Makers of dome pizza ovens need a gas burner that fits under the hearth and sends its flame up through the floor. It must be a fanless burner with its own ignition and flame supervision. The oven heats up on full fire under a thermostat. Between calls for heat it stays hot on a lower heat, which the cook trims by hand. A fitter sets the air for the local gas and locks that setting.

The burner hangs from a steel plate under the hearth. The plate has an opening 135 mm wide and 110 mm deep, midway between two M8 bolts. The bolts are 155 to 165 mm apart, depending on the oven. The cooking floor is 140 mm above the plate's underside. One fitter must be able to hold the burner overhead.

Gas is natural gas at 20 mbar, from a riser with an R 1/2 male thread (ISO 7-1). Power is 230 V, 50 Hz. Shut-off and control equipment must be certified to EN 161 and EN 298. One leaking shut-off must not be able to feed the full fire.

The maker is a gas-appliance firm. It has general sheet-metal, machining, welding, pressing and finishing shops, and regular suppliers of castings, forgings, mouldings, springs and certified gas and electrical parts.

| Target or limit | Value |
|---|---|
| Full heat | at least 28 kW |
| Low heat at its highest setting | at least 8 kW |
| Gas shut off after loss of flame | within 2 s |
| Flame outlet | above the cooking floor |
| Reach below the plate | at most 670 mm |
| Mass | at most 8 kg |
| Hand push on the gas inlet or the controls | 100 N, no lasting bend |
| Yearly volume | 1,500 |

**Design reasoning**

**What the brief comes down to**

The burner must run stably at 28 kW and at 8 kW or less, without a fan. It hangs from one plate, so a 100 N push at an inlet about 600 mm down puts 60 Nm into the mounting. The reach of 670 mm and the mass of 8 kg limit what can be stacked below the hearth.

**Two heats without a fan**

1. **Two complete burners stand side by side.** The alternative is one burner turned down. From 33 kW to 8 kW its jet pressure would fall from 16 mbar to 16 × (8/33)² = 0.9 mbar. The jet would draw air weakly and the flame could burn back through the ports. With two burners the small flame lights first, holds the oven hot and relights the large one.

2. **The jets are 3.8 and 2.7 mm.** Their area is 17.1 mm². With 16 mbar left behind the valves, gas of 0.68 kg/m³ leaves at √(2 × 1600/0.68) = 69 m/s. With an assumed discharge coefficient of 0.82 that is 3.5 m³/h, or about 33 kW: 22 kW and 11 kW.

3. **The two mixing tubes are alike.** The throat is 24 mm and starts 52 mm (2.2 throats) after the jet. A 160 mm diffuser opens to 33 mm at 1.6° a side, to regain pressure. The end plate that carries the jet, two straps, the bell and the tube are one aluminium A356 casting of about 0.35 kg. Iron would add about 1.2 kg for the pair and take the burner to about 8.4 kg, over the limit.

4. **Air is set by a cup on a thread.** A 45 mm aluminium shutter turns on an M14 × 1.5 spindle below the bell. It closes the air gap from 11 mm to nothing, 1.5 mm a turn, and an M3 screw locks it. The cup is 19 mm long and reaches 2 mm past the screw's tip at both ends of its travel. A 17 mm cup, with the screw 1.5 mm higher, would run off the tip over the last 1.5 of its 13 mm. Wound right down, it leaves the jet's hexagon open to a spanner.

**Keeping the flames on their ports**

5. **The heads are steel tubes, 62 × 3 mm.** Their rims stand 165 mm above the flange, 25 mm above the cooking floor. A slotted stainless plate lies on a ledge 12 mm down. Its 970 mm² of ports are 1.5 mm wide, below the roughly 2 mm gap that quenches a methane flame.

6. **A ring shelters a slow flame at the rim.** The main ports carry 22 kW/970 mm² = 23 W/mm², which is high for plain ports; the small ones carry 11. A ring 8 mm high separates 48 outer holes from the main field, so that a slower flame there keeps the fast one alight.

**Shutting the gas off**

7. **Two valves stand in series, and the small flame branches off between them.** Valves in parallel would leave the full fire behind one seat. The branch leaves through a side port in the upper valve's inlet chamber. A 56 mm pipe tee with a second nipple would add 74 mm and reach 677 mm, over the limit. The oven's thermostat is to switch the upper valve. The small flame has a hand ball tap. With only the tap's own quarter-turn stops, the cook could trim it below 6 kW, and full fire would fall short of 22 + 6 = 28 kW. So the lever stops on the lip of a steel plate. At 6 kW the jet keeps 16 × (6/11)² = 4.8 mbar and the tap takes the other 11, which puts the lever at about 57° from full open. The plate turns on the tap's neck, to be set on each burner, and the neck's nut clamps it. At 5 Nm the nut presses with about 2 kN and holds the plate by friction against about 2 Nm; 50 N on the lever's tip give 1.4 Nm, but the brief's 100 N give 2.7 Nm and would turn the plate. Before release it needs a positive lock, such as a toothed washer between plate and tap.

8. **The flame is proved electrically.** A thermocouple needs tens of seconds to cool, against the 2 s allowed. A straight-ended rod stands in the small flame and feeds an EN 298 control. A second rod sparks across 3 mm to the small head's rim. Both are 4 mm FeCrAl wire (1.4767), since their tips may reach 900 °C, and both sit in 14 mm alumina tubes. Sliding a tube in its clamp sets the gap.

**Hanging everything from one plate**

9. **The flange is 3 mm S355 with open slots.** The slots take bolts from 150 mm apart outward. The turned bases, which carry the heads, and the electrode pad are welded to it.

10. **The gas train hangs on the main brass jet holder.** A stay would be a further piece to fit to each oven. The push gives 100 N × 341 mm = 34 Nm where the holder enters the casting. Its thread root is about 15 mm over a 7.25 mm bore, a section modulus of 313 mm³, so the stress is about 110 MPa. The thread runs out without an undercut, which would weaken this section.

11. **The control box sits in a folded 3 mm S355 shield, screwed to the lower valve.** A push at its far edge acts 163 mm from the first screw. There 50.5 mm of sheet is left, and 16.3 Nm/76 mm³ = 215 MPa. In 2 mm sheet it would be about 480 MPa, above the yield of 355.

12. **The branch takes up the threads.** Taper threads are tightened until each piece faces the front, so heights vary. The copper pipe and the elbow's stem each have 6 mm to slide before their olives are swaged.

**How the pieces are made**

- Flange, flame plates, pad, shield, clamp and tap plate: laser-cut, which needs no press tools at 1,500 a year. The last three are folded.
- Heads, retention rings and branch pipe: sawn from tube; the heads are counterbored.
- Mixing tubes: gravity die casting with a sand core. 3,000 a year carry the die. The outlet thread is turned, and the jet holder's thread is tapped in a jig centred on the throat.
- Head bases, shutters, holders and jets: turned from bar.
- Rods: cut and bent from wire.
- Flange, heads, bases, pad, mixing tubes and shield: heat-resisting paint, with threads, earth points and the spark's rim masked.
- Bought: valves to EN 161 class A and control to EN 298, all for 230 V, socket, tap, pipe fittings, unions, ceramic tubes, terminals, glands, screws.

**Order of assembly**

1. Weld each head to its base. Tack in the flame plate, then the retention ring. Weld heads and pad to the flange, then paint.
2. Screw in the mixing tubes and put the shutters in through their side windows.
3. Fit jets and test nipples to the holders, and screw the holders up through end plates and shutters. Fit the lock screws.
4. Fit the tap, its fitting, plate and lever, then the branch pipe and reducing bush.
5. Build the gas train on the bench, couple it at the upper union, bottom the pipe in the elbow and swage the olives.
6. Fit the electrodes, gauge the 3 mm gap and tighten the clamp.
7. Fit the shield with its socket, wire up and plug in the control.
8. Test for leaks, earth continuity, lockout and flame current. Set and lock the air. With both flames lit, turn the lever down until the gas rate is 28 kW, turn the tap plate against it and tighten its nut.

**Check against the brief**

The model doesn't yet have the changes called for below: it still has single valves, and it lacks the large flame's own rod and control and the tap plate's positive lock.

| Target | Verdict |
|---|---|
| Full heat, 28 kW | Met by calculation: about 33 kW with the hand tap open, and 22 + 6 = 28 kW with its lever on the stop. That leaves nothing for a jet that gives less, so the stop is set on each burner by the measured gas rate of both flames; the cook loses the heats below it |
| Low heat, 8 kW | Met by calculation: about 11 kW, trimmed by the tap to about 6 |
| Gas off within 2 s | To be tested; about 1 s expected after loss of the small flame. Missed for the large flame, which has no sensing rod: if it alone goes out, it relies on the small one to relight it. Before release it must have a rod and an EN 298 flame control of its own, which shut off its gas within 2 s |
| Outlet above the floor | Met: by 25 mm |
| Reach, 670 mm | Met with the present valves: 603 mm |
| Mass, 8 kg | Estimated at 7.2 kg with the present valves; to be weighed. The double valves and the large flame's rod and control may together weigh 0.8 + 2 × 0.7 = 2.2 kg; whether they can is still to be checked |
| 100 N push | To be tested: 110 MPa in the holder and 215 MPa in the shield, but the branch pipe also takes some of the load, and a push on the shield's far edge twists the train's threads with 100 N × 175 mm = 17.5 Nm. The flange's stress under 60 Nm is still to be worked out. Missed at the tap's lever, whose stop would slip until its plate is locked |
| One leaking shut-off | Met while the burner is off: two seats. Missed on low heat, when the lower valve is open and only the upper one holds back the large flame. Before release each flame must have a double valve of its own, with two EN 161 seats in series in one body; two more single valves of about 0.7 kg each would take the burner to 8.6 kg. Reach and mass must be worked out anew |
| Oven bolts, opening and R 1/2 riser | Met: the slots take bolts from 150 mm apart outward; the parts in the opening are 128 mm wide, of 135, and reach at most 48 mm from the bolts' line, of 55; the inlet is Rp 1/2 |
| Air set and locked | Met: the lock screw's tip bears on the cup over the whole 11 mm of travel |
| 1,500 a year | Met by the processes chosen |

**Trade-offs that remain**

- The small flame has only one automatic seat, besides the hand tap, which can't be shut, since its lever stops at 6 kW. If that seat leaks with the tap open, unburnt gas enters the oven, so the small flame can't do without its two valves in series.
- A 205 N pull on a wrench at the inlet would bend the holder with 70 Nm, to about 220 MPa, near the brass's yield. The fitter must hold the valve while tightening and support the supply pipe.
- The main ports are heavily loaded. Lift and light-back need tests with the limit gases.
- Each jet should lie within 0.5 mm of its throat's axis. That rests on the tapping jig and needs checking on the first castings.

design.py (build123d, millimetres) builds the pieces and their assembly, and ends with product, the parts list, where each made piece names the folder of its shop programs. Its other words: bodies: what moves as one, the first standing still; joins: how the copies of a body hold; joints: a tree, each at 0 in the pose drawn; holds_by: the pair that keeps a setting, or hand, or load; stops: copies that meet at the end of a range; springs: their two ends; cables: drawn only; order: each copy with the way it comes from, and how far; show: about six seconds of the product at work; stands: false if it is held, hung or bolted down; mounted: what a wall, door or bench holds; part_of: the larger machine; yearly: how many are made in a year; spec: the ratings, loads, sizes and flows of such a product. Part 1 of 2:

FILE: design.py
from math import cos, radians, sin, sqrt, tan

from build123d import *


# Threads (major diameter, pitch)
HALF, QUARTER = (20.955, 1.814), (13.157, 1.337)  # ISO 7-1 R/Rp 1/2 and 1/4; ISO 228 G 1/4 where a seal ring lies under a shoulder
# ISO 7-1 R 3/8 and R 1 1/4, at the gauge plane. They are cut to a taper of 1 in 16 and wedge in parallel Rp threads,
# so each is tightened on until its piece faces the front, and a little stays showing
THREE_EIGHTHS, INCH_QUARTER, TAPER, SHOWING = (16.662, 1.337), (41.91, 2.309), 1 / 16, 2.5
GAUGE_L, END_L, OUTLET_L = {THREE_EIGHTHS: 6.4, INCH_QUARTER: 12.7}, 12, 19  # from the tip to the gauge plane; the lengths of both ends
SPINDLE_THREAD, JET_THREAD, TEST_THREAD, NECK_THREAD = (14, 1.5), (8, 0.75), (8, 1), (12, 1)
RUN_OUT, MOUTH_CHAMFER = 1.5, 1  # pitches before a shoulder; lead-in of an Rp thread

# Flange and heads
MAIN_X, SMALL_X = 33, -33
FLANGE_D, FLANGE_W, FLANGE_T, FLANGE_R, FLANGE_Y, FLANGE_Z = 190, 144, 3, 30, -11, 600
SLOT_W, SLOT_X = 9, 75  # for M8 bolts
HEAD_D, HEAD_WALL, HEAD_H = 62, 3, 161
SPIGOT_D, SPIGOT_L = 48, FLANGE_T + 1
BAND_H, BASE_L, PILOT_D = 4, 20, HEAD_D - 2 * HEAD_WALL - 0.4
FLANGE_TOP = FLANGE_Z + FLANGE_T
BASE_Z, HEAD_Z = FLANGE_TOP - SPIGOT_L, FLANGE_TOP + BAND_H
RIM_Z = HEAD_Z + HEAD_H

# Flame plates: 970 mm2 of ports, all narrower than the 2 mm gap that quenches a methane flame.
# The holes round the rim feed a slow ring of flame, 0.5 m/s, which holds the fast one
SEAT_D, FLAME_PLAY, FLAME_T, FLAME_DROP = 59, 0.8, 1.5, 12  # the plate grows 0.45 when hot
PORT_W, PORT_PITCH, PORT_ROWS, PORT_FIELD, PORT_RIB = 1.5, 2.8, 8, 48, 2
RING_D, RING_WALL, RING_H, RING_PORTS, RING_PORTS_D = 52, 1.5, 8, 48, 54
FLAME_Z = RIM_Z - FLAME_DROP

# Venturis, from the end plate upward: the diffuser is 6.7 throats long and slopes 1.6 degrees; the jet lies 2.2 throats before the throat
END_Z, END_T, END_R, DRAFT, WINDOW_H = 341, 7, 2, 2, 30
BELL_D, BELL_LAND, BELL_ANGLE, BELL_BLEND, NECK_D, MIXER_D, MIXER_LAND, FLARE_L = 55, 2, 16, 30, 32, 38, 12, 4
MOUTH_D, ENTRY_D, ENTRY_L, THROAT_D, THROAT_L, EXIT_D, DIFFUSER_L = 44, 26, 35, 24, 53, 33, 160
BOSS_D, BOSS_H, WINDOW_W, WINDOW_R = 27, 3, 47, 1.5
STRAP_W, STRAP_OUT, STRAP_R, STRAP_LAP, STRAP_LEG, STRAP_ANGLE = 24, 29.5, 3.5, 4, 24, 28
MOUTH_H = END_T + WINDOW_H
BELL_KNEE = MOUTH_H + BELL_LAND + (BELL_D - NECK_D) / 2 / tan(radians(BELL_ANGLE))
FLARE_H = BASE_Z - SHOWING - END_Z
MIXER_L = FLARE_H + OUTLET_L

# Air shutters: each is turned on its holder's spindle toward the bell's mouth, or away from it
SHUTTER_D, SHUTTER_L, AIR_GAP, LOCK_H, LOCK_L = 45, 19, 4, 15.5, 8  # the lock screw's tip stays 2 mm inside the cup's edges
SKIRT_D, SKIRT_L, SKIRT_CHAMFER = 39, 5, 1
AIR_RANGE = [360 * lift / SPINDLE_THREAD[1] for lift in (SHUTTER_L + AIR_GAP - WINDOW_H, AIR_GAP)]
CAGE_Z = END_Z + END_T
SHUTTER_Z = CAGE_Z + WINDOW_H - AIR_GAP - SHUTTER_L

HOLDER_AF, HOLDER_L, TEST_DROP = 19, 39, 23
STUB_L, GAS_BORE, TEST_DEPTH, RELIEF_W, RELIEF_PITCHES = 32.5, JET_THREAD[0] - JET_THREAD[1], HOLDER_AF / 2, 1.5, 0.75
QUARTER_L, QUARTER_DEPTH = 8, 10.5  # G 1/4 ends and ports
QUARTER_TAPPED, QUARTER_DRILL, QUARTER_DRILLED = 13, 11.8, 15.5  # ISO 7-1 Rp 1/4: full thread for a male end of 11, then its run-out
JET_AF, JET_HEX, JET_NOSE, JET_SHANK, JET_BORE, JET_DRILLED = 10, 5, 3, 8, 5, 11
NOSE_D, TIP_D, MAIN_JET, SMALL_JET = 9, 7, 3.8, 2.7
HOLDER_TOP = END_Z - SHOWING
HOLDER_Z, JET_Z = HOLDER_TOP - HOLDER_L, HOLDER_TOP + STUB_L
JET_TIP_Z = JET_Z + JET_HEX + JET_NOSE

# Electrodes and their clamp
PAD_W, PAD_H, PAD_T = 68, 57, 5
INSULATOR_D, INSULATOR_BORE, INSULATOR_HOLE, INSULATOR_L, INSULATOR_Z = 14, 4.4, 15.5, 155, 561
ROD_D, ROD_R, ROD_TAIL, SPARK_GAP = 4, 6, 10, 3  # the gap is set by sliding the insulator in the clamp
ROD_X, ROD_Y = 25, -(HEAD_D / 2 + PAD_T + INSULATOR_D / 2)
ROD_Z = INSULATOR_Z - ROD_TAIL
SENSE_H, SENSE_REACH, SPARK_H, SPARK_ANGLE = 264, 43, 249, 40
SPARK_AT = Vector(SMALL_X, 0) + Vector(cos(radians(SPARK_ANGLE)), -sin(radians(SPARK_ANGLE))) * (HEAD_D + SEAT_D) / 4
SPARK_WAY = SPARK_AT - Vector(ROD_X, ROD_Y)
SPARK_DROP = ROD_Z + SPARK_H - RIM_Z - SPARK_GAP
CLAMP_W, CLAMP_H, CLAMP_T, CLAMP_LIP, CLAMP_PITCH, CLAMP_Z = 54, 34, 2, 9, 26, 635
CLAMP_HOLE, SPACER_W = 5.5, 2 * ROD_X - INSULATOR_D - 1
CLAMP_Y = ROD_Y - INSULATOR_D / 2
DISC_SPRING_H = 0.6  # 0.75 when free
LEAD_D, TERMINAL_D, BOOT_Z, CONNECTOR_Z = 5, ROD_D - 0.1, 508, 543

# Hand tap and branch pipe
TAP_AF, TAP_UP, TAP_DOWN, TAP_BORE, BALL_D, STEM_D, STEM_FLATS = 21, 17, 22, 8, 14, 8, 6
LEVER_L, LEVER_W, LEVER_T, LEVER_OUT, HUB_OUT = 27, 10, 8, 29, 16
LEVER_ANGLE, LOW_ANGLE = 30, 57  # from full open: as drawn, and on the stop at about 6 kW
STOP_T, STOP_LEFT, STOP_RIGHT, STOP_UP, STOP_DOWN, STOP_LIP = 1.5, 22, 10, 16.5, 11, 13.5
STOP_LIP_DOWN, STOP_NOTCH, STOP_CORNER, STOP_HOLE = 5, 4, 6, NECK_THREAD[0] + 0.3
STEM_OUT, NECK_OUT, PANEL_NUT_H, TAP_LOW = LEVER_OUT - 4, HUB_OUT - 0.5, 3, LOW_ANGLE - LEVER_ANGLE
TAP_MALE, DOG_W, DOG_R, DOG_FROM, DOG_TO = 11, 3, 6.5, 7, 9.5  # its R 1/4 end and inner stop
TAP_Z = HOLDER_Z - SHOWING - TAP_UP
PIPE_D, PIPE_WALL, FITTING_L, PIPE_GRIP, ELBOW_H = 8, 1, 24, 11, 26
# The pipe bottoms in the elbow. Pipe and elbow's stem slide in bored-through fittings until the olives are swaged,
# and the train swivels on its union: this takes up how far the threads are made up, in all three directions
PIPE_SLACK = 6  # beyond the length that the olive needs

# Gas train
UNION_END, UNION_NUT, UNION_NECK, UNION_MALE, TRAIN_BORE = 21, 18, 15, 16, 15
UNION_L = UNION_END + UNION_NUT + UNION_NECK
NIPPLE_L, BUSH_L, BUSH_HEX, MAKE_UP = 44, 22, 6, 13  # every R 1/2 end goes in alike
VALVE_L, VALVE_W, VALVE_BACK, VALVE_FRONT, VALVE_SIDE, FIXING_PITCH = 78, 50, 20, 26, 27, 24
SEAT_Y, DISC_T, PLUNGER_D, PLUNGER_L, LIFT, SPRING_L = 12, 4, 11, 46, 4, 22
LOWER_Z = UNION_L + UNION_MALE - MAKE_UP + VALVE_L / 2
UPPER_Z = LOWER_Z + VALVE_L + NIPPLE_L - 2 * MAKE_UP
BUSH_Z = HOLDER_Z - SHOWING
UNION_Z = BUSH_Z - BUSH_L + MAKE_UP
ELBOW_REACH = MAIN_X - SMALL_X - VALVE_SIDE - FITTING_L + PIPE_GRIP + PIPE_SLACK
CORE_Y = SEAT_Y + PLUNGER_L + LIFT
COIL_D, COIL_FOOT, COIL_TOP, COIL_TURN = 42, 33, 100, 18
PLUG_W, PLUG_FROM, PLUG_TO, PLUG_DEPTH, PLUG_GLAND = 27.5, 28, 60, 27.5, 20
COIL_RING, PLUG_PANEL, SEAM = 33, 20, 0.6
COVER_T, COVER_PITCH, COVER_GRIP, STUD_L, PLUG_GRIP = 3, 39, 7, 7, 6
COVER_SCREWS = [(x * COVER_PITCH / 2, y * COVER_PITCH / 2) for x in (-1, 1) for y in (-1, 1)]
PLUG_MID, PLUG_Z = (PLUG_FROM + PLUG_TO) / 2, COIL_TOP - PLUG_DEPTH / 2
PIPE_Z = UPPER_Z + ELBOW_H - PIPE_GRIP
PIPE_L = TAP_Z - TAP_DOWN - FITTING_L + PIPE_GRIP + PIPE_SLACK - PIPE_Z

# Control box and shield
BOX_W, BOX_H, BOX_D, SOCKET_T, BOX_X, BOX_Z, BUTTON_X, BUTTON_PUSH = 65.4, 85.4, 63, 8.3, -69, 104, 17, 2
PANEL_W, PANEL_H = 28, 76
POST_H, POST_THREAD_L, BOX_SCREW_SINK, TERMINAL_T = 28, 16, 4, 0.8
SOCKET_HOLES = [(2.45, 30), (2.45, -30)]  # the control box's socket: two holes 60 apart
KNOCKOUTS = [(14.6, 22), (14.6, -22)]  # the socket's two cable holes
ENTRY_W, ENTRY_T, ENTRY_Z, STRIP_X, STRIP_W = 21, 6, 17, -19, 22  # its side entry and terminal strip
SIDE_ENTRY = Pos(BOX_W / 2, 23.7, ENTRY_Z) * Rot(0, 90, 0)
SPARK_IN, SENSE_IN, EARTH_IN, EARTH_D, TOWER_D = (24, 6), (12, 0), (24, -6), 3.5, 11  # its holes for single wires
WIRES = [(SPARK_IN, LEAD_D), (SENSE_IN, LEAD_D), (EARTH_IN, EARTH_D)]
GROMMET_WALL, GROMMET_LIP, CLIP_AT, CLIP_REACH, CLIP_W, CLIP_T = 1.25, 1.5, (49, 22), 11, 10, 1
SHIELD_W, SHIELD_H, SHIELD_D, SHIELD_X, SHIELD_CORNER = 112, 112, 78, -17, 2
SHIELD_T, SHIELD_R = 3, 6
SHIELD_RIGHT = SHIELD_X + SHIELD_W / 2
TONGUE_X, TONGUE_H, TONGUE_EDGE = 66, 56, 8
EARTH_AT, WAVE_T = (59, -19), 0.5
FIXINGS = [(MAIN_X - BOX_X + s * FIXING_PITCH / 2, LOWER_Z - BOX_Z) for s in (-1, 1)]
SHIELD_HOLES = [(EARTH_AT, 4.5)] + [(p, 5.5) for p in FIXINGS] + [(p, 16.5) for p in KNOCKOUTS] + [(p, d + 2 * GROMMET_WALL) for p, d in WIRES]
SHIELD_TAPPED = [*SOCKET_HOLES, CLIP_AT]  # M4

UP = (Align.CENTER, Align.CENTER, Align.MIN)
DOWN = (Align.CENTER, Align.CENTER, Align.MAX)


def half_section(*points, blends=()):
    """The (radius, z) outline of a round piece; blends: (corner's index, radius)."""
    with BuildSketch(Plane.XZ) as outline:
        Polygon(*points, align=None)
        for k, r in blends:
            fillet(outline.vertices().sort_by_distance((*points[k], 0))[0], r)
    return outline.sketch


def strip_section(points, t, plane, r=None):
    """Sheet of thickness t along its middle line, bent to an inside radius of r, or else of t."""
    with BuildSketch(plane) as outline:
        with BuildLine():
            FilletPolyline(*points, radius=(r or t) + t / 2)
        trace(line_width=t)
    return outline.sketch


def hexagon(af, z0, z1, edge=0):
    """Hexagon bar with flats toward y; edge chamfers its corners."""
    with BuildPart() as bar:
        with BuildSketch(Plane.XY.offset(z0)):
            RegularPolygon(af / 2, 6, major_radius=False)
        extrude(amount=z1 - z0)
        if edge:
            r0, r1 = 0.49 * af, 0.6 * af
            revolve(half_section((0, z0), (r0, z0), (r1, z0 + edge), (r1, z1 - edge), (r0, z1), (0, z1)), mode=Mode.INTERSECT)
    return bar.part


def round_bar(d, z0, z1, plane=Plane.XY):
    return Solid.make_cylinder(d / 2, z1 - z0, plane.offset(z0))


def point(d):
    """Length of a 118 degree drill point."""
    return d / 2 / tan(radians(59))


def drilled(d, depth):
    with BuildPart() as hole:
        revolve(half_section((0, 0), (d / 2, 0), (d / 2, depth), (0, depth + point(d))))
    return hole.part


def stub(size, length, z=0, way=1, relief=0):
    """Section of a threaded end on a shoulder at z: relief if it has one, thread, chamfer."""
    r, root = size[0] / 2, size[0] / 2 - RELIEF_PITCHES * size[1]
    neck = [(root, 0), (root, relief), (r, relief)] if relief else [(r, 0)]
    return half_section(*[(x, z + way * h) for x, h in [(0, 0), *neck, (r, length - r + root), (root, length), (0, length)]])


def make_tube(d, wall, length):
    with BuildPart() as tube:
        with BuildSketch():
            Circle(d / 2)
            Circle(d / 2 - wall, mode=Mode.SUBTRACT)
        extrude(amount=length)
    return tube.part


# ---- The welded body

def make_flange():
    with BuildPart() as flange:
        with BuildSketch() as outline:
            with Locations((0, FLANGE_Y)):
                Circle(FLANGE_D / 2)
                Rectangle(2 * FLANGE_D, FLANGE_W, mode=Mode.INTERSECT)
            fillet(outline.vertices().filter_by(lambda v: abs(v.Y - FLANGE_Y) > 1), FLANGE_R)
            with Locations((-FLANGE_D / 2, FLANGE_Y), (FLANGE_D / 2, FLANGE_Y)):
                SlotCenterToCenter(FLANGE_D - 2 * SLOT_X, SLOT_W, mode=Mode.SUBTRACT)
            with Locations((MAIN_X, 0), (SMALL_X, 0)):
                Circle(SPIGOT_D / 2 + 0.15, mode=Mode.SUBTRACT)
            with Locations((-ROD_X, ROD_Y), (ROD_X, ROD_Y)):
                Circle(INSULATOR_HOLE / 2, mode=Mode.SUBTRACT)
        extrude(amount=FLANGE_T)
    return flange.part


def make_head():
    """The flame plate lies on the ledge of the counterbore."""
    with BuildPart() as head:
        add(make_tube(HEAD_D, HEAD_WALL, HEAD_H))
        with Locations((0, 0, HEAD_H)):
            Hole(SEAT_D / 2, FLAME_DROP)
    return head.part


def make_head_base():
    """Closes the head: its spigot stands in the flange, its pilot in the tube, and its Rp 1 1/4 thread takes the venturi."""
    r, top = INCH_QUARTER[0] / 2, SPIGOT_L + BAND_H
    with BuildPart() as base:
        revolve(half_section((r, MOUTH_CHAMFER), (r + MOUTH_CHAMFER, 0), (SPIGOT_D / 2, 0), (SPIGOT_D / 2, SPIGOT_L), (HEAD_D / 2, SPIGOT_L), (HEAD_D / 2, top),
                             (PILOT_D / 2, top), (PILOT_D / 2, BASE_L), (r, BASE_L)))
    return base.part


def make_flame_plate():
    with BuildPart() as plate:
        with BuildSketch():
            Circle((SEAT_D - FLAME_PLAY) / 2)
            for row in range(-PORT_ROWS, PORT_ROWS + 1):
                y = row * PORT_PITCH
                length = round(sqrt(((PORT_FIELD - PORT_W) / 2) ** 2 - y ** 2) + (PORT_W - PORT_RIB) / 2, 1)
                with Locations((0, y)), GridLocations(length + PORT_RIB, 0, 2, 1):
                    SlotOverall(length, PORT_W, mode=Mode.SUBTRACT)
            with PolarLocations(RING_PORTS_D / 2, RING_PORTS):
                Circle(PORT_W / 2, mode=Mode.SUBTRACT)
        extrude(amount=FLAME_T)
    return plate.part


def make_retention_ring():
    return make_tube(RING_D, RING_WALL, RING_H)


def make_pad():
    with BuildPart() as pad:
        with BuildSketch() as outline:
            Rectangle(PAD_W, PAD_H, align=(Align.CENTER, Align.MIN))
            fillet(outline.vertices().group_by(Axis.Y)[-1], 2)
        extrude(amount=PAD_T)
        with Locations((0, CLAMP_Z - FLANGE_TOP)), GridLocations(CLAMP_PITCH, 0, 2, 1):
            Hole(5 / 2)  # M5
    return pad.part


# ---- Venturis, jets and electrodes

def mixer_bore():
    """Inlet cone, throat and diffuser."""
    with BuildPart() as bore:
        revolve(half_section((0, MOUTH_H), (MOUTH_D / 2, MOUTH_H), (ENTRY_D / 2, MOUTH_H + ENTRY_L), (THROAT_D / 2, MOUTH_H + THROAT_L),
                             (THROAT_D / 2, MIXER_L - DIFFUSER_L), (EXIT_D / 2, MIXER_L), (0, MIXER_L), blends=[(2, BELL_BLEND)]))
    return bore.part


def mixer_casting():
    """End plate, two straps, bell and tube in one; the die parts at y = 0 and a sand core forms bore and window."""
    knee = MOUTH_H + 1
    side = [(STRAP_OUT - STRAP_LAP - STRAP_R, END_T - STRAP_LAP - STRAP_R), (STRAP_OUT, END_T), (STRAP_OUT, knee),
            (STRAP_OUT - STRAP_LEG * tan(radians(STRAP_ANGLE)), knee + STRAP_LEG)]
    with BuildPart() as mixer:
        with BuildSketch(Plane.YZ) as straps:
            Polygon(*side, *[(-y, z) for y, z in side[::-1]], align=None)
            fillet(straps.vertices().group_by(Axis.Y)[2], BELL_BLEND / 2)
            fillet(straps.vertices().group_by(Axis.Y)[1], STRAP_R + 1)
        extrude(amount=STRAP_W / 2, both=True)
        fillet(mixer.edges().filter_by(lambda e: abs(e.center().X) > 1 and abs(e.center().Y) > 1), STRAP_R)
        with BuildSketch(Plane.YZ), Locations((0, END_T + WINDOW_H / 2)):
            RectangleRounded(WINDOW_W, WINDOW_H, WINDOW_R)
        extrude(amount=STRAP_W, both=True, mode=Mode.SUBTRACT)
        revolve(half_section((0, 0), (BELL_D / 2, 0), (BELL_D / 2, END_T), (BOSS_D / 2 + BOSS_H, END_T), (BOSS_D / 2, END_T + BOSS_H), (0, END_T + BOSS_H),
                             blends=[(1, END_R)]))
        revolve(half_section((0, MOUTH_H), (BELL_D / 2, MOUTH_H), (BELL_D / 2, MOUTH_H + BELL_LAND), (NECK_D / 2, BELL_KNEE),
                             (MIXER_D / 2, FLARE_H - FLARE_L - MIXER_LAND), (MIXER_D / 2, FLARE_H - FLARE_L),
                             (INCH_QUARTER[0] / 2, FLARE_H), (0, FLARE_H), blends=[(3, BELL_BLEND)]))
        revolve(stub(INCH_QUARTER, OUTLET_L, FLARE_H))
        add(mixer_bore(), mode=Mode.SUBTRACT)
        for a in (-DRAFT, DRAFT):
            split(bisect_by=Plane.XY.rotated((a, 0, 0)))  # draft under the end plate
    return mixer.part


def make_mixer():
    with BuildPart() as mixer:
        add(mixer_casting())
        with Locations(-Plane.XY):
            CounterSinkHole(THREE_EIGHTHS[0] / 2, THREE_EIGHTHS[0] / 2 + MOUTH_CHAMFER, END_T + BOSS_H, 90)  # Rp 3/8
        with Locations(Plane.XZ.offset(STRAP_OUT)), Locations((0, END_T + LOCK_H)):
            Hole(3 / 2, STRAP_OUT - WINDOW_W / 2)  # M3
    return mixer.part


def make_shutter():
    """Goes in sideways through the window. Wound right down, it leaves the jet open to a spanner."""
    with BuildPart() as shutter:
        Cylinder(SHUTTER_D / 2, SHUTTER_L, align=UP)
        chamfer(shutter.edges().filter_by(GeomType.CIRCLE).sort_by(Axis.Z)[0], SKIRT_CHAMFER)
        Hole(SKIRT_D / 2, SKIRT_L)
        Hole(SPINDLE_THREAD[0] / 2)
    return shutter.part

def holder_body():
    """The origin is on top of the hexagon; above it are the R 3/8 thread, which runs out with no undercut, and the shutter's spindle."""
    with BuildPart() as holder:
        add(hexagon(HOLDER_AF, -HOLDER_L, 0))
        revolve(stub(THREE_EIGHTHS, END_L))
        revolve(stub(SPINDLE_THREAD, STUB_L - END_L, END_L))
        with Locations((0, 0, STUB_L)):
            Hole(JET_THREAD[0] / 2, JET_SHANK + 2)
        with Locations(Plane.XZ.offset(HOLDER_AF / 2)), Locations((0, -TEST_DROP)):
            Hole(TEST_THREAD[0] / 2, TEST_DEPTH)
            add(drilled(TEST_THREAD[0] - TEST_THREAD[1], TEST_DEPTH + 2 * TEST_THREAD[1]), rotation=(180, 0, 0), mode=Mode.SUBTRACT)
    return holder.part


def make_main_holder():
    """Carries the whole gas train on its lower R 3/8 end."""
    with BuildPart() as holder:
        add(holder_body())
        revolve(stub(THREE_EIGHTHS, END_L, -HOLDER_L, -1))
        Hole(GAS_BORE / 2)
    return holder.part


def make_small_holder():
    with BuildPart() as holder:
        add(holder_body())
        Hole(GAS_BORE / 2)
        with Locations(Plane.XY.offset(-HOLDER_L)):
            Hole(QUARTER[0] / 2, QUARTER_TAPPED)  # Rp 1/4 for the tap
            add(drilled(QUARTER_DRILL, QUARTER_DRILLED), mode=Mode.SUBTRACT)
    return holder.part


def make_injector(jet):
    tip = JET_HEX + JET_NOSE
    with BuildPart() as injector:
        add(hexagon(JET_AF, 0, JET_HEX))
        revolve(half_section((0, JET_HEX), (NOSE_D / 2, JET_HEX), (TIP_D / 2, tip), (0, tip)))
        revolve(stub(JET_THREAD, JET_SHANK, way=-1, relief=RELIEF_W))
        with Locations((0, 0, -JET_SHANK)):
            add(drilled(JET_BORE, JET_DRILLED), mode=Mode.SUBTRACT)
        Hole(jet / 2)
    return injector.part


def make_main_injector():
    return make_injector(MAIN_JET)


def make_small_injector():
    return make_injector(SMALL_JET)

def make_rod(*corners):
    with BuildPart() as rod:
        with BuildLine():
            FilletPolyline((0, 0, 0), *corners, radius=ROD_R)
        with BuildSketch():
            Circle(ROD_D / 2)
        sweep()
    return rod.part


def make_sensing_rod():
    return make_rod((0, 0, SENSE_H), (SENSE_REACH, 0, SENSE_H))


def make_spark_rod():
    return make_rod((0, 0, SPARK_H), (SPARK_WAY.length, 0, SPARK_H), (SPARK_WAY.length, 0, SPARK_H - SPARK_DROP))


def make_clamp():
    """Bears on both insulators; the upper lip stiffens it and the lower one spaces them."""
    y, z = -CLAMP_T / 2, (CLAMP_H - CLAMP_T) / 2
    with BuildPart() as clamp:
        extrude(strip_section([(CLAMP_LIP - CLAMP_T, -z), (y, -z), (y, z), (-CLAMP_LIP, z)], CLAMP_T, Plane.YZ), CLAMP_W / 2, both=True)
        with Locations(*[(s * (SPACER_W + CLAMP_W) / 2, 0, 2 * CLAMP_T - CLAMP_H / 2) for s in (-1, 1)]):
            Box(CLAMP_W, 2 * CLAMP_LIP, CLAMP_LIP, align=DOWN, mode=Mode.SUBTRACT)
        with Locations(Plane.XZ), GridLocations(CLAMP_PITCH, 0, 2, 1):
            Hole(CLAMP_HOLE / 2)
    return clamp.part


def make_tap_plate():
    """The lever's adjustable stop: it turns on the tap's neck, whose nut clamps it, and the lever stops on the step of its lip."""
    left, y = STOP_T / 2 - STOP_LEFT, -STOP_T / 2
    with BuildPart() as plate:
        extrude(strip_section([(left, -STOP_LIP), (left, y), (STOP_RIGHT, y)], STOP_T, Plane.XY.offset(-STOP_DOWN)),
                STOP_UP + STOP_DOWN, dir=(0, 0, 1))
        with BuildSketch(Plane.XZ):
            Polygon((-STOP_LEFT, -STOP_LIP_DOWN), (-STOP_LEFT, -STOP_DOWN), (2 * STOP_T - STOP_LEFT + STOP_CORNER, -STOP_DOWN),
                    (2 * STOP_T - STOP_LEFT, -STOP_LIP_DOWN), align=None)
            Circle(STOP_HOLE / 2)
        extrude(amount=STOP_LIP, both=True, mode=Mode.SUBTRACT)
        with Locations((left, -STOP_LIP, LEVER_W / 2)):
            Box(2 * STOP_T, 2 * STOP_NOTCH, STOP_UP, align=DOWN, mode=Mode.SUBTRACT)  # the step, which meets the lever's flank
    return plate.part


def make_branch_pipe():
    return make_tube(PIPE_D, PIPE_WALL, PIPE_L)


def tongue_outline():
    """Narrows from the channel, and again behind the valve."""
    root, ((first, middle), (last, _)) = SHIELD_H / 2 - SHIELD_T - SHIELD_R, FIXINGS
    upper = [(SHIELD_RIGHT, root), (TONGUE_X, TONGUE_H / 2), (first, TONGUE_H / 2)]
    tip = [(last + TONGUE_EDGE, middle + s * TONGUE_EDGE) for s in (-1, 1)]
    return [(x, -z) for x, z in upper] + tip + upper[::-1]


def make_shield():
    """A channel round the control box; its tongue is screwed to the lower valve. The origin is behind the box's middle."""
    y, z = SHIELD_T / 2, (SHIELD_H - SHIELD_T) / 2
    with BuildPart() as shield:
        channel = [(SHIELD_T - SHIELD_D, -z), (y, -z), (y, z), (SHIELD_T - SHIELD_D, z)]
        extrude(strip_section(channel, SHIELD_T, Plane.YZ.offset(SHIELD_X), SHIELD_R), SHIELD_W / 2, both=True)
        fillet(shield.edges().filter_by(Axis.Z).group_by(Axis.Y)[0], SHIELD_CORNER)
        with BuildSketch(Plane.XZ):
            Polygon(*tongue_outline(), align=None)
        extrude(amount=-SHIELD_T)
        for at, d in SHIELD_HOLES:
            with Locations(Plane.XZ), Locations(at):
                Hole(d / 2, SHIELD_T)
        with Locations(Plane.XZ), Locations(*SHIELD_TAPPED):
            Hole(4 / 2, SHIELD_T)
    return shield.part


# ---- Bought parts

def make_screw(d, length):
    """ISO 7045 pan head."""
    head_d, head_h = {3: (5.6, 2.4), 4: (8, 3.1), 5: (9.5, 3.7)}[d]
    with BuildPart() as screw:
        Cylinder(head_d / 2, head_h, align=UP)
        fillet(screw.edges().sort_by(Axis.Z)[-1], head_h / 2)
        Cylinder(d / 2, length, align=DOWN)
        with Locations((0, 0, head_h)), PolarLocations(0, 2, angular_range=180):
            Box(d, d / 5, head_h / 2, align=DOWN, mode=Mode.SUBTRACT)
    return screw.part


def make_nut(d, af, height):
    with BuildPart() as nut:
        add(hexagon(af, 0, height, 0.4))
        Hole(d / 2)
    return nut.part


def make_disc_spring():  # DIN 2093 A10, as pressed
    with BuildPart() as spring:
        revolve(half_section((5, 0), (5, 0.5), (2.6, DISC_SPRING_H), (2.6, DISC_SPRING_H - 0.5)))
    return spring.part


def make_gland():  # M16 x 1.5, for cables of 5 to 10
    with BuildPart() as gland:
        add(hexagon(19, 0, 3.5))
        revolve(half_section((0, -8), (8, -8), (8, 5.5), (10.6, 5.5), (10.6, 19), (8, 25), (0, 25)))
        Hole(11 / 2)
    return gland.part


def make_grommet(wire):
    with BuildPart() as grommet:
        add(round_bar(wire + 2 * GROMMET_WALL, -SHIELD_T, 0))
        with Locations((0, 0, GROMMET_LIP / 2), (0, 0, -SHIELD_T - GROMMET_LIP / 2)):
            Cylinder(wire / 2 + 2 * GROMMET_WALL, GROMMET_LIP)
        Hole(wire / 2)
    return grommet.part


def make_lead_clip():
    """A P-clip that grips both electrode leads; the origin is under its screw."""
    with BuildPart() as clip:
        with BuildSketch(Plane.XZ):
            with Locations((-CLIP_W / 2, 0)):
                Rectangle(CLIP_W / 2 + CLIP_REACH, 2 * CLIP_T, align=Align.MIN)
            with Locations((CLIP_REACH, LEAD_D / 2 + CLIP_T)):
                SlotCenterToCenter(LEAD_D, LEAD_D + 2 * CLIP_T)
                SlotCenterToCenter(LEAD_D, LEAD_D, mode=Mode.SUBTRACT)
        extrude(amount=CLIP_W / 2, both=True)
        Hole(4.3 / 2)
    return clip.part


def make_ring_terminal():
    with BuildPart() as terminal:
        Cylinder(4, TERMINAL_T, align=UP)
        with Locations((-7, 0)):
            Box(8, 4, TERMINAL_T, align=UP)
        with Locations((-11, 0)):
            Box(8, 4, 4, align=UP)
        Hole(4.3 / 2)
    return terminal.part


def make_test_nipple(thread, length, af):
    """A hose end of 8.5, shut by its sealing screw."""
    with BuildPart() as nipple:
        add(hexagon(af, 0, 4, 0.6))
        revolve(half_section((1, -length), (thread / 2, -length), (thread / 2, 0), (4.5, 4), (3.5, 6), (3.5, 12), (4.25, 13), (3.5, 19),
                             (2.5, 19), (2.5, 17), (0, 17), (0, 0), (1, 0)))
    return nipple.part


def make_insulator():
    return make_tube(INSULATOR_D, (INSULATOR_D - INSULATOR_BORE) / 2, INSULATOR_L)


def make_boot():
    """Push-on terminal in its sleeve, on the sensing rod."""
    with BuildPart() as boot:
        revolve(half_section((0, BOOT_Z - INSULATOR_Z), (4.5, BOOT_Z - INSULATOR_Z), (5.5, -20), (5, 0), (TERMINAL_D / 2, 0), (TERMINAL_D / 2, -ROD_TAIL), (0, -ROD_TAIL)))
    return boot.part


def make_connector():
    """Push-on terminal on the spark rod; its cap covers the insulator's end."""
    r, end = INSULATOR_D / 2, CONNECTOR_Z - INSULATOR_Z
    with BuildPart() as connector:
        revolve(half_section((0, end), (5.5, end), (5.5, -1), (r + 0.6, -1), (r + 0.6, 17), (r, 17), (r, 0), (TERMINAL_D / 2, 0), (TERMINAL_D / 2, -ROD_TAIL), (0, -ROD_TAIL)))
    return connector.part


def make_sleeve():
    with BuildPart() as sleeve:
        revolve(half_section((0, 0), (5.2, 0), (5.2, 6), (4.5, 6), (5.2, CONNECTOR_Z - BOOT_Z), (0, CONNECTOR_Z - BOOT_Z)))
    return sleeve.part


def make_tap_body():
    """The stem's lug runs in a quarter-round pocket, whose ends stop it at full open and at shut."""
    with BuildPart() as body:
        add(hexagon(TAP_AF, -TAP_DOWN, TAP_UP, 1))
        add(round_bar(QUARTER[0], TAP_UP, TAP_UP + TAP_MALE))
        add(round_bar(NECK_THREAD[0], 0, NECK_OUT, Plane.XZ))
        Hole(TAP_BORE / 2)
        Sphere(BALL_D / 2 + 0.04, mode=Mode.SUBTRACT)
        add(round_bar(STEM_D + 0.08, 0, HUB_OUT, Plane.XZ), mode=Mode.SUBTRACT)
        add(round_bar(QUARTER[0], -TAP_DOWN, QUARTER_DEPTH - TAP_DOWN), mode=Mode.SUBTRACT)
        with BuildSketch(Plane.XZ.offset(DOG_FROM - 0.1)):
            with Locations((DOG_W / 2, DOG_W / 2)):
                Rectangle(2 * DOG_R, 2 * DOG_R, align=Align.MAX)
            Circle(DOG_R + 0.1, mode=Mode.INTERSECT)
        extrude(amount=DOG_TO - DOG_FROM + 0.2, mode=Mode.SUBTRACT)
    return body.part


def make_tap_ball():
    with BuildPart() as ball:
        Sphere(BALL_D / 2)
        add(round_bar(STEM_D, 0, HUB_OUT, Plane.XZ))
        with BuildSketch(Plane.XZ.offset(DOG_FROM)):
            Circle(DOG_R)
            Rectangle(DOG_W, 2 * DOG_R, align=(Align.CENTER, Align.MAX), mode=Mode.INTERSECT)
        extrude(amount=DOG_TO - DOG_FROM)
        with BuildSketch(Plane.XZ.offset(HUB_OUT)):
            Circle(STEM_D / 2)
            Rectangle(STEM_FLATS, STEM_D, mode=Mode.INTERSECT)
        extrude(amount=STEM_OUT - HUB_OUT)
        Hole(TAP_BORE / 2)
        add(round_bar(3, STEM_OUT - 8, STEM_OUT, Plane.XZ), mode=Mode.SUBTRACT)
    return ball.part


def make_lever():
    with BuildPart() as lever:
        with Locations(Plane.XZ.offset(HUB_OUT)):
            Cone(9.5, 7.5, LEVER_OUT - HUB_OUT, align=UP)
        with BuildSketch(Plane.XZ.offset(LEVER_OUT)):
            with Locations((0, -LEVER_L / 2)):
                RectangleRounded(LEVER_W, LEVER_L, 1)
        extrude(amount=-LEVER_T)
        with BuildSketch(Plane.XZ.offset(HUB_OUT)):
            Circle(STEM_D / 2 + 0.05)
            Rectangle(STEM_FLATS + 0.1, 2 * STEM_D, mode=Mode.INTERSECT)
        extrude(amount=STEM_OUT - HUB_OUT, mode=Mode.SUBTRACT)
        with Locations(Plane.XZ.offset(LEVER_OUT)):
            CounterBoreHole(1.7, 3.2, 2)
    return lever.part


def make_fitting():
    """Straight compression fitting with its nut and olive, bored through; the origin is on the shoulder."""
    with BuildPart() as fitting:
        add(round_bar(QUARTER[0], 0, QUARTER_L))
        add(hexagon(16, -7, 0, 1))
        add(round_bar(12, -10, -7))
        add(hexagon(14, -FITTING_L, -10, 1))
        Hole(PIPE_D / 2)
    return fitting.part


def make_elbow():
    bore = PIPE_D - 2 * PIPE_WALL
    with BuildPart() as elbow:
        Box(15, 14, 16)
        chamfer(elbow.edges(), 1)
        add(round_bar(12, 0, ELBOW_H))
        add(hexagon(14, ELBOW_H - 14, ELBOW_H, 1))
        add(round_bar(PIPE_D, 0, ELBOW_REACH, Plane.YZ))
        add(round_bar(bore, -bore / 2, ELBOW_H), mode=Mode.SUBTRACT)
        add(round_bar(bore - 0.5, 0, ELBOW_REACH, Plane.YZ), mode=Mode.SUBTRACT)
        add(round_bar(PIPE_D, ELBOW_H - PIPE_GRIP, ELBOW_H), mode=Mode.SUBTRACT)
    return elbow.part


def make_union():  # female end at z = 0, nut and male end in one solid
    with BuildPart() as union:
        add(hexagon(27, 0, UNION_END, 1.5))
        add(hexagon(39, UNION_END, UNION_END + UNION_NUT, 2.5))
        add(hexagon(25, UNION_END + UNION_NUT - 2, UNION_L, 4))
        add(round_bar(HALF[0], UNION_L, UNION_L + UNION_MALE))
        Hole(TRAIN_BORE / 2)
        Hole(HALF[0] / 2, UNION_MALE)
    return union.part


def make_nipple():
    with BuildPart() as nipple:
        add(round_bar(HALF[0], -NIPPLE_L / 2, NIPPLE_L / 2))
        add(hexagon(24, -4, 4, 1))
        Hole(TRAIN_BORE / 2)
    return nipple.part


def make_bush():
    with BuildPart() as bush:
        add(hexagon(23, -BUSH_HEX, 0, 1))
        add(round_bar(HALF[0], -BUSH_L, -BUSH_HEX))
        Hole(TRAIN_BORE / 2 - 1)
        CounterSinkHole(THREE_EIGHTHS[0] / 2, THREE_EIGHTHS[0] / 2 + MOUTH_CHAMFER, END_L, 90)
    return bush.part


def make_blank_plug():
    with BuildPart() as plug:
        revolve(half_section((0, -QUARTER_L), (QUARTER[0] / 2, -QUARTER_L), (QUARTER[0] / 2, 0), (9, 0), (9, 4), (8, 5), (0, 5)))
        add(hexagon(6, 0, 5), mode=Mode.SUBTRACT)
    return plug.part


def make_valve_body():
    """Gas enters from below into a ring chamber with two side ports, and leaves through the seat."""
    with BuildPart() as body:
        with BuildSketch(Plane.XZ.offset(VALVE_FRONT)):
            RectangleRounded(VALVE_W, VALVE_W, 4)
        extrude(amount=-10)
        with BuildSketch(Plane.XZ.offset(VALVE_FRONT)):
            RectangleRounded(VALVE_W - 4, VALVE_W, 8)
        extrude(amount=-VALVE_FRONT - VALVE_BACK)
        with BuildSketch() as boss:
            Rectangle(34, 34)
            chamfer(boss.vertices(), 5)
        extrude(amount=VALVE_L / 2, both=True)
        with Locations(Plane.YZ, -Plane.YZ):
            Cone(19, 11, VALVE_SIDE, align=UP)
        add(round_bar(38, -9, VALVE_FRONT, Plane.XZ), mode=Mode.SUBTRACT)
        add(round_bar(QUARTER[0], -VALVE_SIDE, VALVE_SIDE, Plane.YZ), mode=Mode.SUBTRACT)
        add(round_bar(TRAIN_BORE, -VALVE_L / 2, 0), mode=Mode.SUBTRACT)
        add(round_bar(22, -11, SEAT_Y, Plane.XZ))
        add(round_bar(19, 0, VALVE_W / 2))
        add(round_bar(TRAIN_BORE + 1, -8, SEAT_Y, Plane.XZ), mode=Mode.SUBTRACT)
        add(round_bar(TRAIN_BORE, 0, VALVE_L / 2), mode=Mode.SUBTRACT)
        with Locations((0, 0, -VALVE_L / 2), (0, 0, VALVE_L / 2)):
            Hole(HALF[0] / 2, UNION_MALE + 1)
        with Locations(Plane.XZ.offset(-VALVE_BACK)), GridLocations(FIXING_PITCH, 0, 2, 1):
            Hole(5 / 2, 9)
        with Locations(Plane.XZ.offset(VALVE_FRONT)), Locations(*COVER_SCREWS):
            Hole(4 / 2, COVER_GRIP + 2)
    return body.part


def make_valve_cover():  # cover, four screws, guide tube and fixed core in one solid
    """z runs out from the pipe's axis."""
    with BuildPart() as cover:
        with BuildSketch(Plane.XY.offset(VALVE_FRONT)):
            RectangleRounded(VALVE_W - 1, VALVE_W - 1, 4)
        extrude(amount=COVER_T)
        add(round_bar(COIL_D + 2, VALVE_FRONT, COIL_FOOT))
        add(round_bar(14, COIL_FOOT, COIL_TOP - 1))
        add(round_bar(8, COIL_TOP - 1, COIL_TOP + STUD_L))
        with Locations((0, 0, VALVE_FRONT + COVER_T)), Locations(*COVER_SCREWS):
            add(make_screw(4, COVER_T + COVER_GRIP))
        add(round_bar(PLUNGER_D + 0.1, 0, CORE_Y), mode=Mode.SUBTRACT)
    return cover.part


def make_plunger():
    spring_seat = PLUNGER_L + LIFT - SPRING_L
    with BuildPart() as plunger:
        revolve(half_section((0, 0), (10.5, 0), (10.5, DISC_T), (PLUNGER_D / 2, DISC_T), (PLUNGER_D / 2, PLUNGER_L),
                             (3.3, PLUNGER_L), (3.3, spring_seat), (0, spring_seat)))
    return plunger.part


def make_coil():
    """The terminals point along -y."""
    with BuildPart() as coil:
        add(round_bar(COIL_D, COIL_FOOT, COIL_TOP))
        with BuildSketch(Plane.XY.offset(COIL_TOP)):
            Polygon((-17, -12), (-PLUG_W / 2, 4 - PLUG_FROM), (-PLUG_W / 2, -PLUG_FROM), (PLUG_W / 2, -PLUG_FROM), (PLUG_W / 2, 4 - PLUG_FROM), (17, -12), align=None)
        extrude(amount=-PLUG_DEPTH)
        chamfer(coil.faces().sort_by(Axis.Z)[-1].edges(), 1)
        add(round_bar(14.1, COIL_FOOT, COIL_TOP), mode=Mode.SUBTRACT)
        with Locations((0, 0, COIL_TOP - SEAM)):
            add(make_tube(COIL_RING, SEAM, SEAM), mode=Mode.SUBTRACT)
        with Locations(Plane.XZ.offset(PLUG_FROM)), Locations((0, PLUG_Z)):
            Hole(3 / 2, PLUG_GRIP + 2)
    return coil.part


def make_coil_cap():
    with BuildPart() as cap:
        revolve(half_section((0, 0), (12.5, 0), (12.5, 12), (4, 12), (4, 11.5), (0, 11.5), blends=[(2, 8)]))
        Hole(8 / 2, STUD_L + 2)
    return cap.part


def make_valve_plug():
    """EN 175301-803 form A, with its gland and screw."""
    with BuildPart() as plug:
        with Locations((0, -PLUG_MID, COIL_TOP)):
            Box(PLUG_W, PLUG_TO - PLUG_FROM, PLUG_DEPTH, align=DOWN)
        chamfer(plug.edges(), 1.2)
        with Locations((0, -PLUG_FROM - 6, PLUG_Z)):
            Box(PLUG_W + 0.6, 1, PLUG_DEPTH + 0.6)
        with Locations((0, -PLUG_TO, COIL_TOP)), GridLocations(PLUG_PANEL, 0, 2, 1):
            Box(SEAM, PLUG_TO - PLUG_FROM - 7, SEAM, align=(Align.CENTER, Align.MIN, Align.MAX), mode=Mode.SUBTRACT)
        with Locations((0, -PLUG_MID, COIL_TOP - PLUG_DEPTH)):
            Cylinder(8.5, PLUG_GLAND, align=DOWN)
            add(hexagon(19, -PLUG_GLAND, 7 - PLUG_GLAND, 1))
        with Locations(Plane.XZ.offset(PLUG_TO)), Locations((0, PLUG_Z)):
            add(make_screw(3, PLUG_TO - PLUG_FROM + PLUG_GRIP))
    return plug.part

def make_socket():
    """Base of the control box, with its terminal strip, its centre post, and a tower of its own for the spark lead's terminal; z runs out from the shield."""
    with BuildPart() as socket:
        with BuildSketch():
            RectangleRounded(BOX_W, BOX_H, 3)
        extrude(amount=SOCKET_T)
        with Locations((STRIP_X, 0, SOCKET_T)):
            Box(STRIP_W, 76, 16, align=UP)
        with Locations(SIDE_ENTRY):
            Box(ENTRY_W, ENTRY_W, ENTRY_T, align=DOWN)
            Hole(16 / 2, ENTRY_T)
        Cylinder(5, POST_H, align=UP)
        with Locations((0, 0, POST_H)):
            Hole(4 / 2, POST_THREAD_L)
        with Locations(*SOCKET_HOLES):
            Hole(4.8 / 2)
        with Locations(*KNOCKOUTS):
            Hole(16 / 2)
        with Locations(SPARK_IN):
            Cylinder(TOWER_D / 2, POST_H, align=UP)
        for at, d in WIRES:
            with Locations(at):
                Hole(d / 2 + 2 * GROMMET_WALL + 0.25, GROMMET_LIP + 0.5)
                Hole(d / 2 + 0.25, POST_H - 4)
    return socket.part


def make_control_box():
    with BuildPart() as box:
        with BuildSketch(Plane.XY.offset(SOCKET_T)):
            RectangleRounded(BOX_W, BOX_H, 3)
        extrude(amount=BOX_D - SOCKET_T)
        chamfer(box.faces().sort_by(Axis.Z)[-1].edges(), 2)
        with Locations((0, 0, POST_H)):
            Box(BOX_W - 4, BOX_H - 4, POST_H, align=DOWN, mode=Mode.SUBTRACT)
        with Locations(SIDE_ENTRY):
            Box(ENTRY_W + 0.4, ENTRY_W + 0.4, ENTRY_T, align=DOWN, mode=Mode.SUBTRACT)
        with BuildSketch(Plane.XY.offset(BOX_D)), Locations((-PANEL_W / 2, 0)):  # the rating plate's recess
            RectangleRounded(PANEL_W, PANEL_H, 3)
        extrude(amount=-SEAM, mode=Mode.SUBTRACT)
        with Locations((0, 0, BOX_D)):
            CounterBoreHole(2.25, 4.5, BOX_SCREW_SINK)
        with Locations((BUTTON_X, 0, BOX_D)):
            Cylinder(22.5 / 2, 3, align=UP)
            Hole(9.1, BUTTON_PUSH + 3)
    return box.part


def make_button():
    with BuildPart() as button:
        revolve(half_section((0, -3), (9, -3), (9, 6), (0, 6), blends=[(2, 2)]))
    return button.part


# ---- Places

TUBES = (MAIN_X, SMALL_X)
FRONT, BACK, RIGHT, OVER = Rot(90, 0, 0), Rot(-90, 0, 0), Rot(0, 90, 0), Rot(0, 180, 0)  # a piece's z toward -y, +y, +x, -z
CLAMP_SCREWS = [Pos(s * CLAMP_PITCH / 2, CLAMP_Y - CLAMP_T, CLAMP_Z) * FRONT for s in (-1, 1)]
VALVES = [Pos(MAIN_X, 0, z) for z in (LOWER_Z, UPPER_Z)]
COILS = [at * FRONT * Rot(0, 0, COIL_TURN + a) for at, a in zip(VALVES, (180, 0))]
TAP = Pos(SMALL_X, 0, TAP_Z)

LEVER = TAP * Rot(0, LEVER_ANGLE, 0)
SHIELD = Pos(BOX_X, VALVE_BACK, BOX_Z)
BOX = SHIELD * FRONT
TIES = [Pos(1, -19, 417), Pos(0, 12, 318) * Rot(0, 0, 90)]


def behind(x, z, gap=0):
    """On the back of the shield."""
    return SHIELD * Pos(x, SHIELD_T + gap, z) * BACK


if __name__ == "__main__":
    assembly = Compound(children=[
        Pos(0, 0, FLANGE_Z) * make_flange(),  # Flange-1
        *[Pos(x, 0, BASE_Z) * make_head_base() for x in TUBES],  # Head base
        *[Pos(x, 0, HEAD_Z) * make_head() for x in TUBES],  # Head
        *[Pos(x, 0, FLAME_Z) * make_flame_plate() for x in TUBES],  # Flame plate
        *[Pos(x, 0, FLAME_Z + FLAME_T) * make_retention_ring() for x in TUBES],  # Retention ring
        Pos(0, -HEAD_D / 2, FLANGE_TOP) * FRONT * make_pad(),  # Pad-1
        *[Pos(x, 0, END_Z) * make_mixer() for x in TUBES],  # Mixer
        *[Pos(x, 0, SHUTTER_Z) * make_shutter() for x in TUBES],  # Shutter
        *[Pos(x, -SHUTTER_D / 2 - LOCK_L, CAGE_Z + LOCK_H) * FRONT * make_screw(3, LOCK_L) for x in TUBES],  # Shutter screw
        Pos(MAIN_X, 0, HOLDER_TOP) * make_main_holder(),  # Main holder-1
        Pos(SMALL_X, 0, HOLDER_TOP) * make_small_holder(),  # Small holder-1
        Pos(MAIN_X, 0, JET_Z) * make_main_injector(),  # Main injector-1
        Pos(SMALL_X, 0, JET_Z) * make_small_injector(),  # Small injector-1
        *[Pos(x, -HOLDER_AF / 2, HOLDER_TOP - TEST_DROP) * FRONT * make_test_nipple(TEST_THREAD[0], 5, 10) for x in TUBES],  # Test nipple
        *[Pos(x, ROD_Y, INSULATOR_Z) * make_insulator() for x in (ROD_X, -ROD_X)],  # Insulator
        Plane((ROD_X, ROD_Y, ROD_Z), SPARK_WAY, (0, 0, 1)).location * make_spark_rod(),  # Spark rod-1
        Pos(-ROD_X, ROD_Y, ROD_Z) * Rot(0, 0, 90) * make_sensing_rod(),  # Sensing rod-1
        Pos(0, CLAMP_Y, CLAMP_Z) * make_clamp(),  # Clamp-1
        *[at * make_disc_spring() for at in CLAMP_SCREWS],  # Spring washer
        *[at * Pos(0, 0, DISC_SPRING_H) * make_screw(5, 25) for at in CLAMP_SCREWS],  # Clamp screw
        Pos(-ROD_X, ROD_Y, INSULATOR_Z) * make_boot(),  # Sensing terminal-1
        Pos(ROD_X, ROD_Y, INSULATOR_Z) * make_connector(),  # Spark terminal-1
        Pos(ROD_X, ROD_Y, BOOT_Z) * make_sleeve(),  # Terminal sleeve-1
        TAP * make_tap_body(),  # Tap body-1
        LEVER * make_tap_ball(),  # Tap ball-1
        TAP * Rot(0, LOW_ANGLE - 90, 0) * Pos(0, -TAP_AF / 2, 0) * make_tap_plate(),  # Tap plate-1
        TAP * FRONT * Pos(0, 0, TAP_AF / 2 + STOP_T) * make_nut(NECK_THREAD[0], 15, PANEL_NUT_H),  # Tap nut-1
        LEVER * make_lever(),  # Tap lever-1
        LEVER * FRONT * Pos(0, 0, LEVER_OUT - 2) * make_screw(3, 8),  # Lever screw-1
        TAP * Pos(0, 0, -TAP_DOWN) * make_fitting(),  # Compression fitting-1
        Pos(SMALL_X, 0, PIPE_Z) * make_branch_pipe(),  # Branch pipe-1
        Pos(SMALL_X, 0, UPPER_Z) * make_elbow(),  # Elbow-1
        VALVES[1] * RIGHT * Pos(0, 0, -VALVE_SIDE) * make_fitting(),  # Compression fitting-2
        Pos(MAIN_X, 0, BUSH_Z) * make_bush(),  # Reducing bush-1
        *[at * make_union() for at in (Pos(MAIN_X, 0, 0), Pos(MAIN_X, 0, UNION_Z) * OVER)],  # Union
        Pos(MAIN_X, 0, (LOWER_Z + UPPER_Z) / 2) * make_nipple(),  # Nipple-1
        *[at * make_valve_body() for at in VALVES],  # Valve body
        *[at * FRONT * make_valve_cover() for at in VALVES],  # Valve cover
        *[at * FRONT * Pos(0, 0, SEAT_Y) * make_plunger() for at in VALVES],  # Valve plunger
        *[at * FRONT * Pos(0, 0, CORE_Y - SPRING_L) * make_tube(6, 0.6, SPRING_L) for at in VALVES],  # Valve spring
        *[at * make_coil() for at in COILS],  # Valve coil
        *[at * Pos(0, 0, COIL_TOP) * make_coil_cap() for at in COILS],  # Coil cap
        *[at * make_valve_plug() for at in COILS],  # Valve plug
        *[at * Rot(0, a, 0) * Pos(0, 0, VALVE_SIDE) * make_blank_plug() for at, a in zip(VALVES, (-90, 90))],  # Blanking plug
        VALVES[0] * RIGHT * Pos(0, 0, VALVE_SIDE) * make_test_nipple(QUARTER[0], QUARTER_L, 14),  # Inlet test nipple-1
        SHIELD * make_shield(),  # Shield-1
        *[behind(*p) * make_screw(5, 10) for p in FIXINGS],  # Shield screw
        BOX * make_socket(),  # Socket-1
        *[BOX * Pos(*p, SOCKET_T) * make_screw(4, 12) for p in SOCKET_HOLES],  # Socket screw
        *[at * make_gland() for at in (*[behind(*p) for p in KNOCKOUTS], BOX * SIDE_ENTRY)],  # Gland
        *[behind(*p) * make_grommet(LEAD_D) for p in (SPARK_IN, SENSE_IN)],  # Lead grommet
        behind(*EARTH_IN) * make_grommet(EARTH_D),  # Earth grommet-1
        behind(*CLIP_AT) * make_lead_clip(),  # Lead clip-1
        behind(*CLIP_AT, 2 * CLIP_T) * make_screw(4, 6),  # Clip screw-1
        BOX * make_control_box(),  # Control box-1
        BOX * Pos(BUTTON_X, 0, BOX_D) * make_button(),  # Reset button-1
        BOX * Pos(0, 0, BOX_D - BOX_SCREW_SINK) * make_screw(4, 40),  # Box screw-1
        behind(*EARTH_AT) * make_ring_terminal(),  # Earth terminal-1
        behind(*EARTH_AT, TERMINAL_T) * make_screw(4, 10),  # Earth screw-1
        BOX * Pos(*EARTH_AT, 0) * make_tube(9, 2.35, WAVE_T),  # Earth washer-1
        BOX * Pos(*EARTH_AT, WAVE_T) * make_nut(4, 7, 3.2),  # Nut-1
    ])


def made(name, material, finish, **more):
    return {name: {"folder": name.lower().replace(" ", "_"), "material": material, "finish": finish, **more}}


def bought(what, material, finish, *threads, **more):
    return {"bought": what, "material": material, "finish": finish, "threads": list(threads), **more}


def thread(male, size, start, end, way=(0, 0, 1), at=(0, 0, 0)):
    return {"male": male, "d": size[0], "pitch": size[1], "from": Vector(at) + Vector(way) * start, "to": Vector(at) + Vector(way) * end}


def copies(name, *numbers):
    return [f"{name}-{n}" for n in numbers]


def put(way, travel, *names):
    return {"put": list(names), "from": way, "travel": travel}


def cable(d, finish, *points):
    return {"d": d, "finish": finish, "through": [["frame", list(p), list(way)] for p, way in points]}


def into_socket(gland):
    """A cable's last stretch, through a gland into the socket."""
    return [((gland * Pos(0, 0, out)).position, -Plane(gland).z_dir) for out in (26, -10)]


def through_grommet(at, out):
    """A single wire's last stretch, from so far behind the shield through its grommet and the socket's floor."""
    return [(behind(*at, gap).position, FORE) for gap in (out, -SHIELD_T - SOCKET_T)]


def to_strip(v):
    return (BOX * Pos(STRIP_X + STRIP_W / 2, v, POST_H - 8)).position, WEST


def from_plug(k):
    return (COILS[k] * Pos(0, -PLUG_MID, COIL_TOP - PLUG_DEPTH - PLUG_GLAND)).position, AFT


def lead(side, *end):
    """From an electrode down between the mixers, through both ties, past the upper valve and through the clip behind the shield."""
    tied = [((at * Pos(side * LEAD_D / 2, 0, 0)).position, (0, 0.3, -1)) for at in TIES]
    clipped = behind(CLIP_AT[0] + CLIP_REACH + side * LEAD_D / 2, CLIP_AT[1], LEAD_D / 2 + CLIP_T).position
    return cable(LEAD_D, "#a5463c rubber", ((side * ROD_X, ROD_Y, BOOT_Z), BELOW), *tied, ((3 * side, 24, 240), (0, 0.15, -1)), (clipped, BELOW), *end)


def tie(at):
    a, b = LEAD_D + 0.5, LEAD_D / 2 + 1
    loop = [((a + 3, -1), (-1, 1)), ((0, b), (-1, 0)), ((-a, 0), (0, -1)), ((0, -b), (1, 0)), ((a + 3, 1), (1, 1))]
    return cable(1.8, "#e4e0da plastic", *[((at * Pos(*p, 0)).position, (Rot(*at.orientation) * Pos(*way, 0)).position) for p, way in loop])
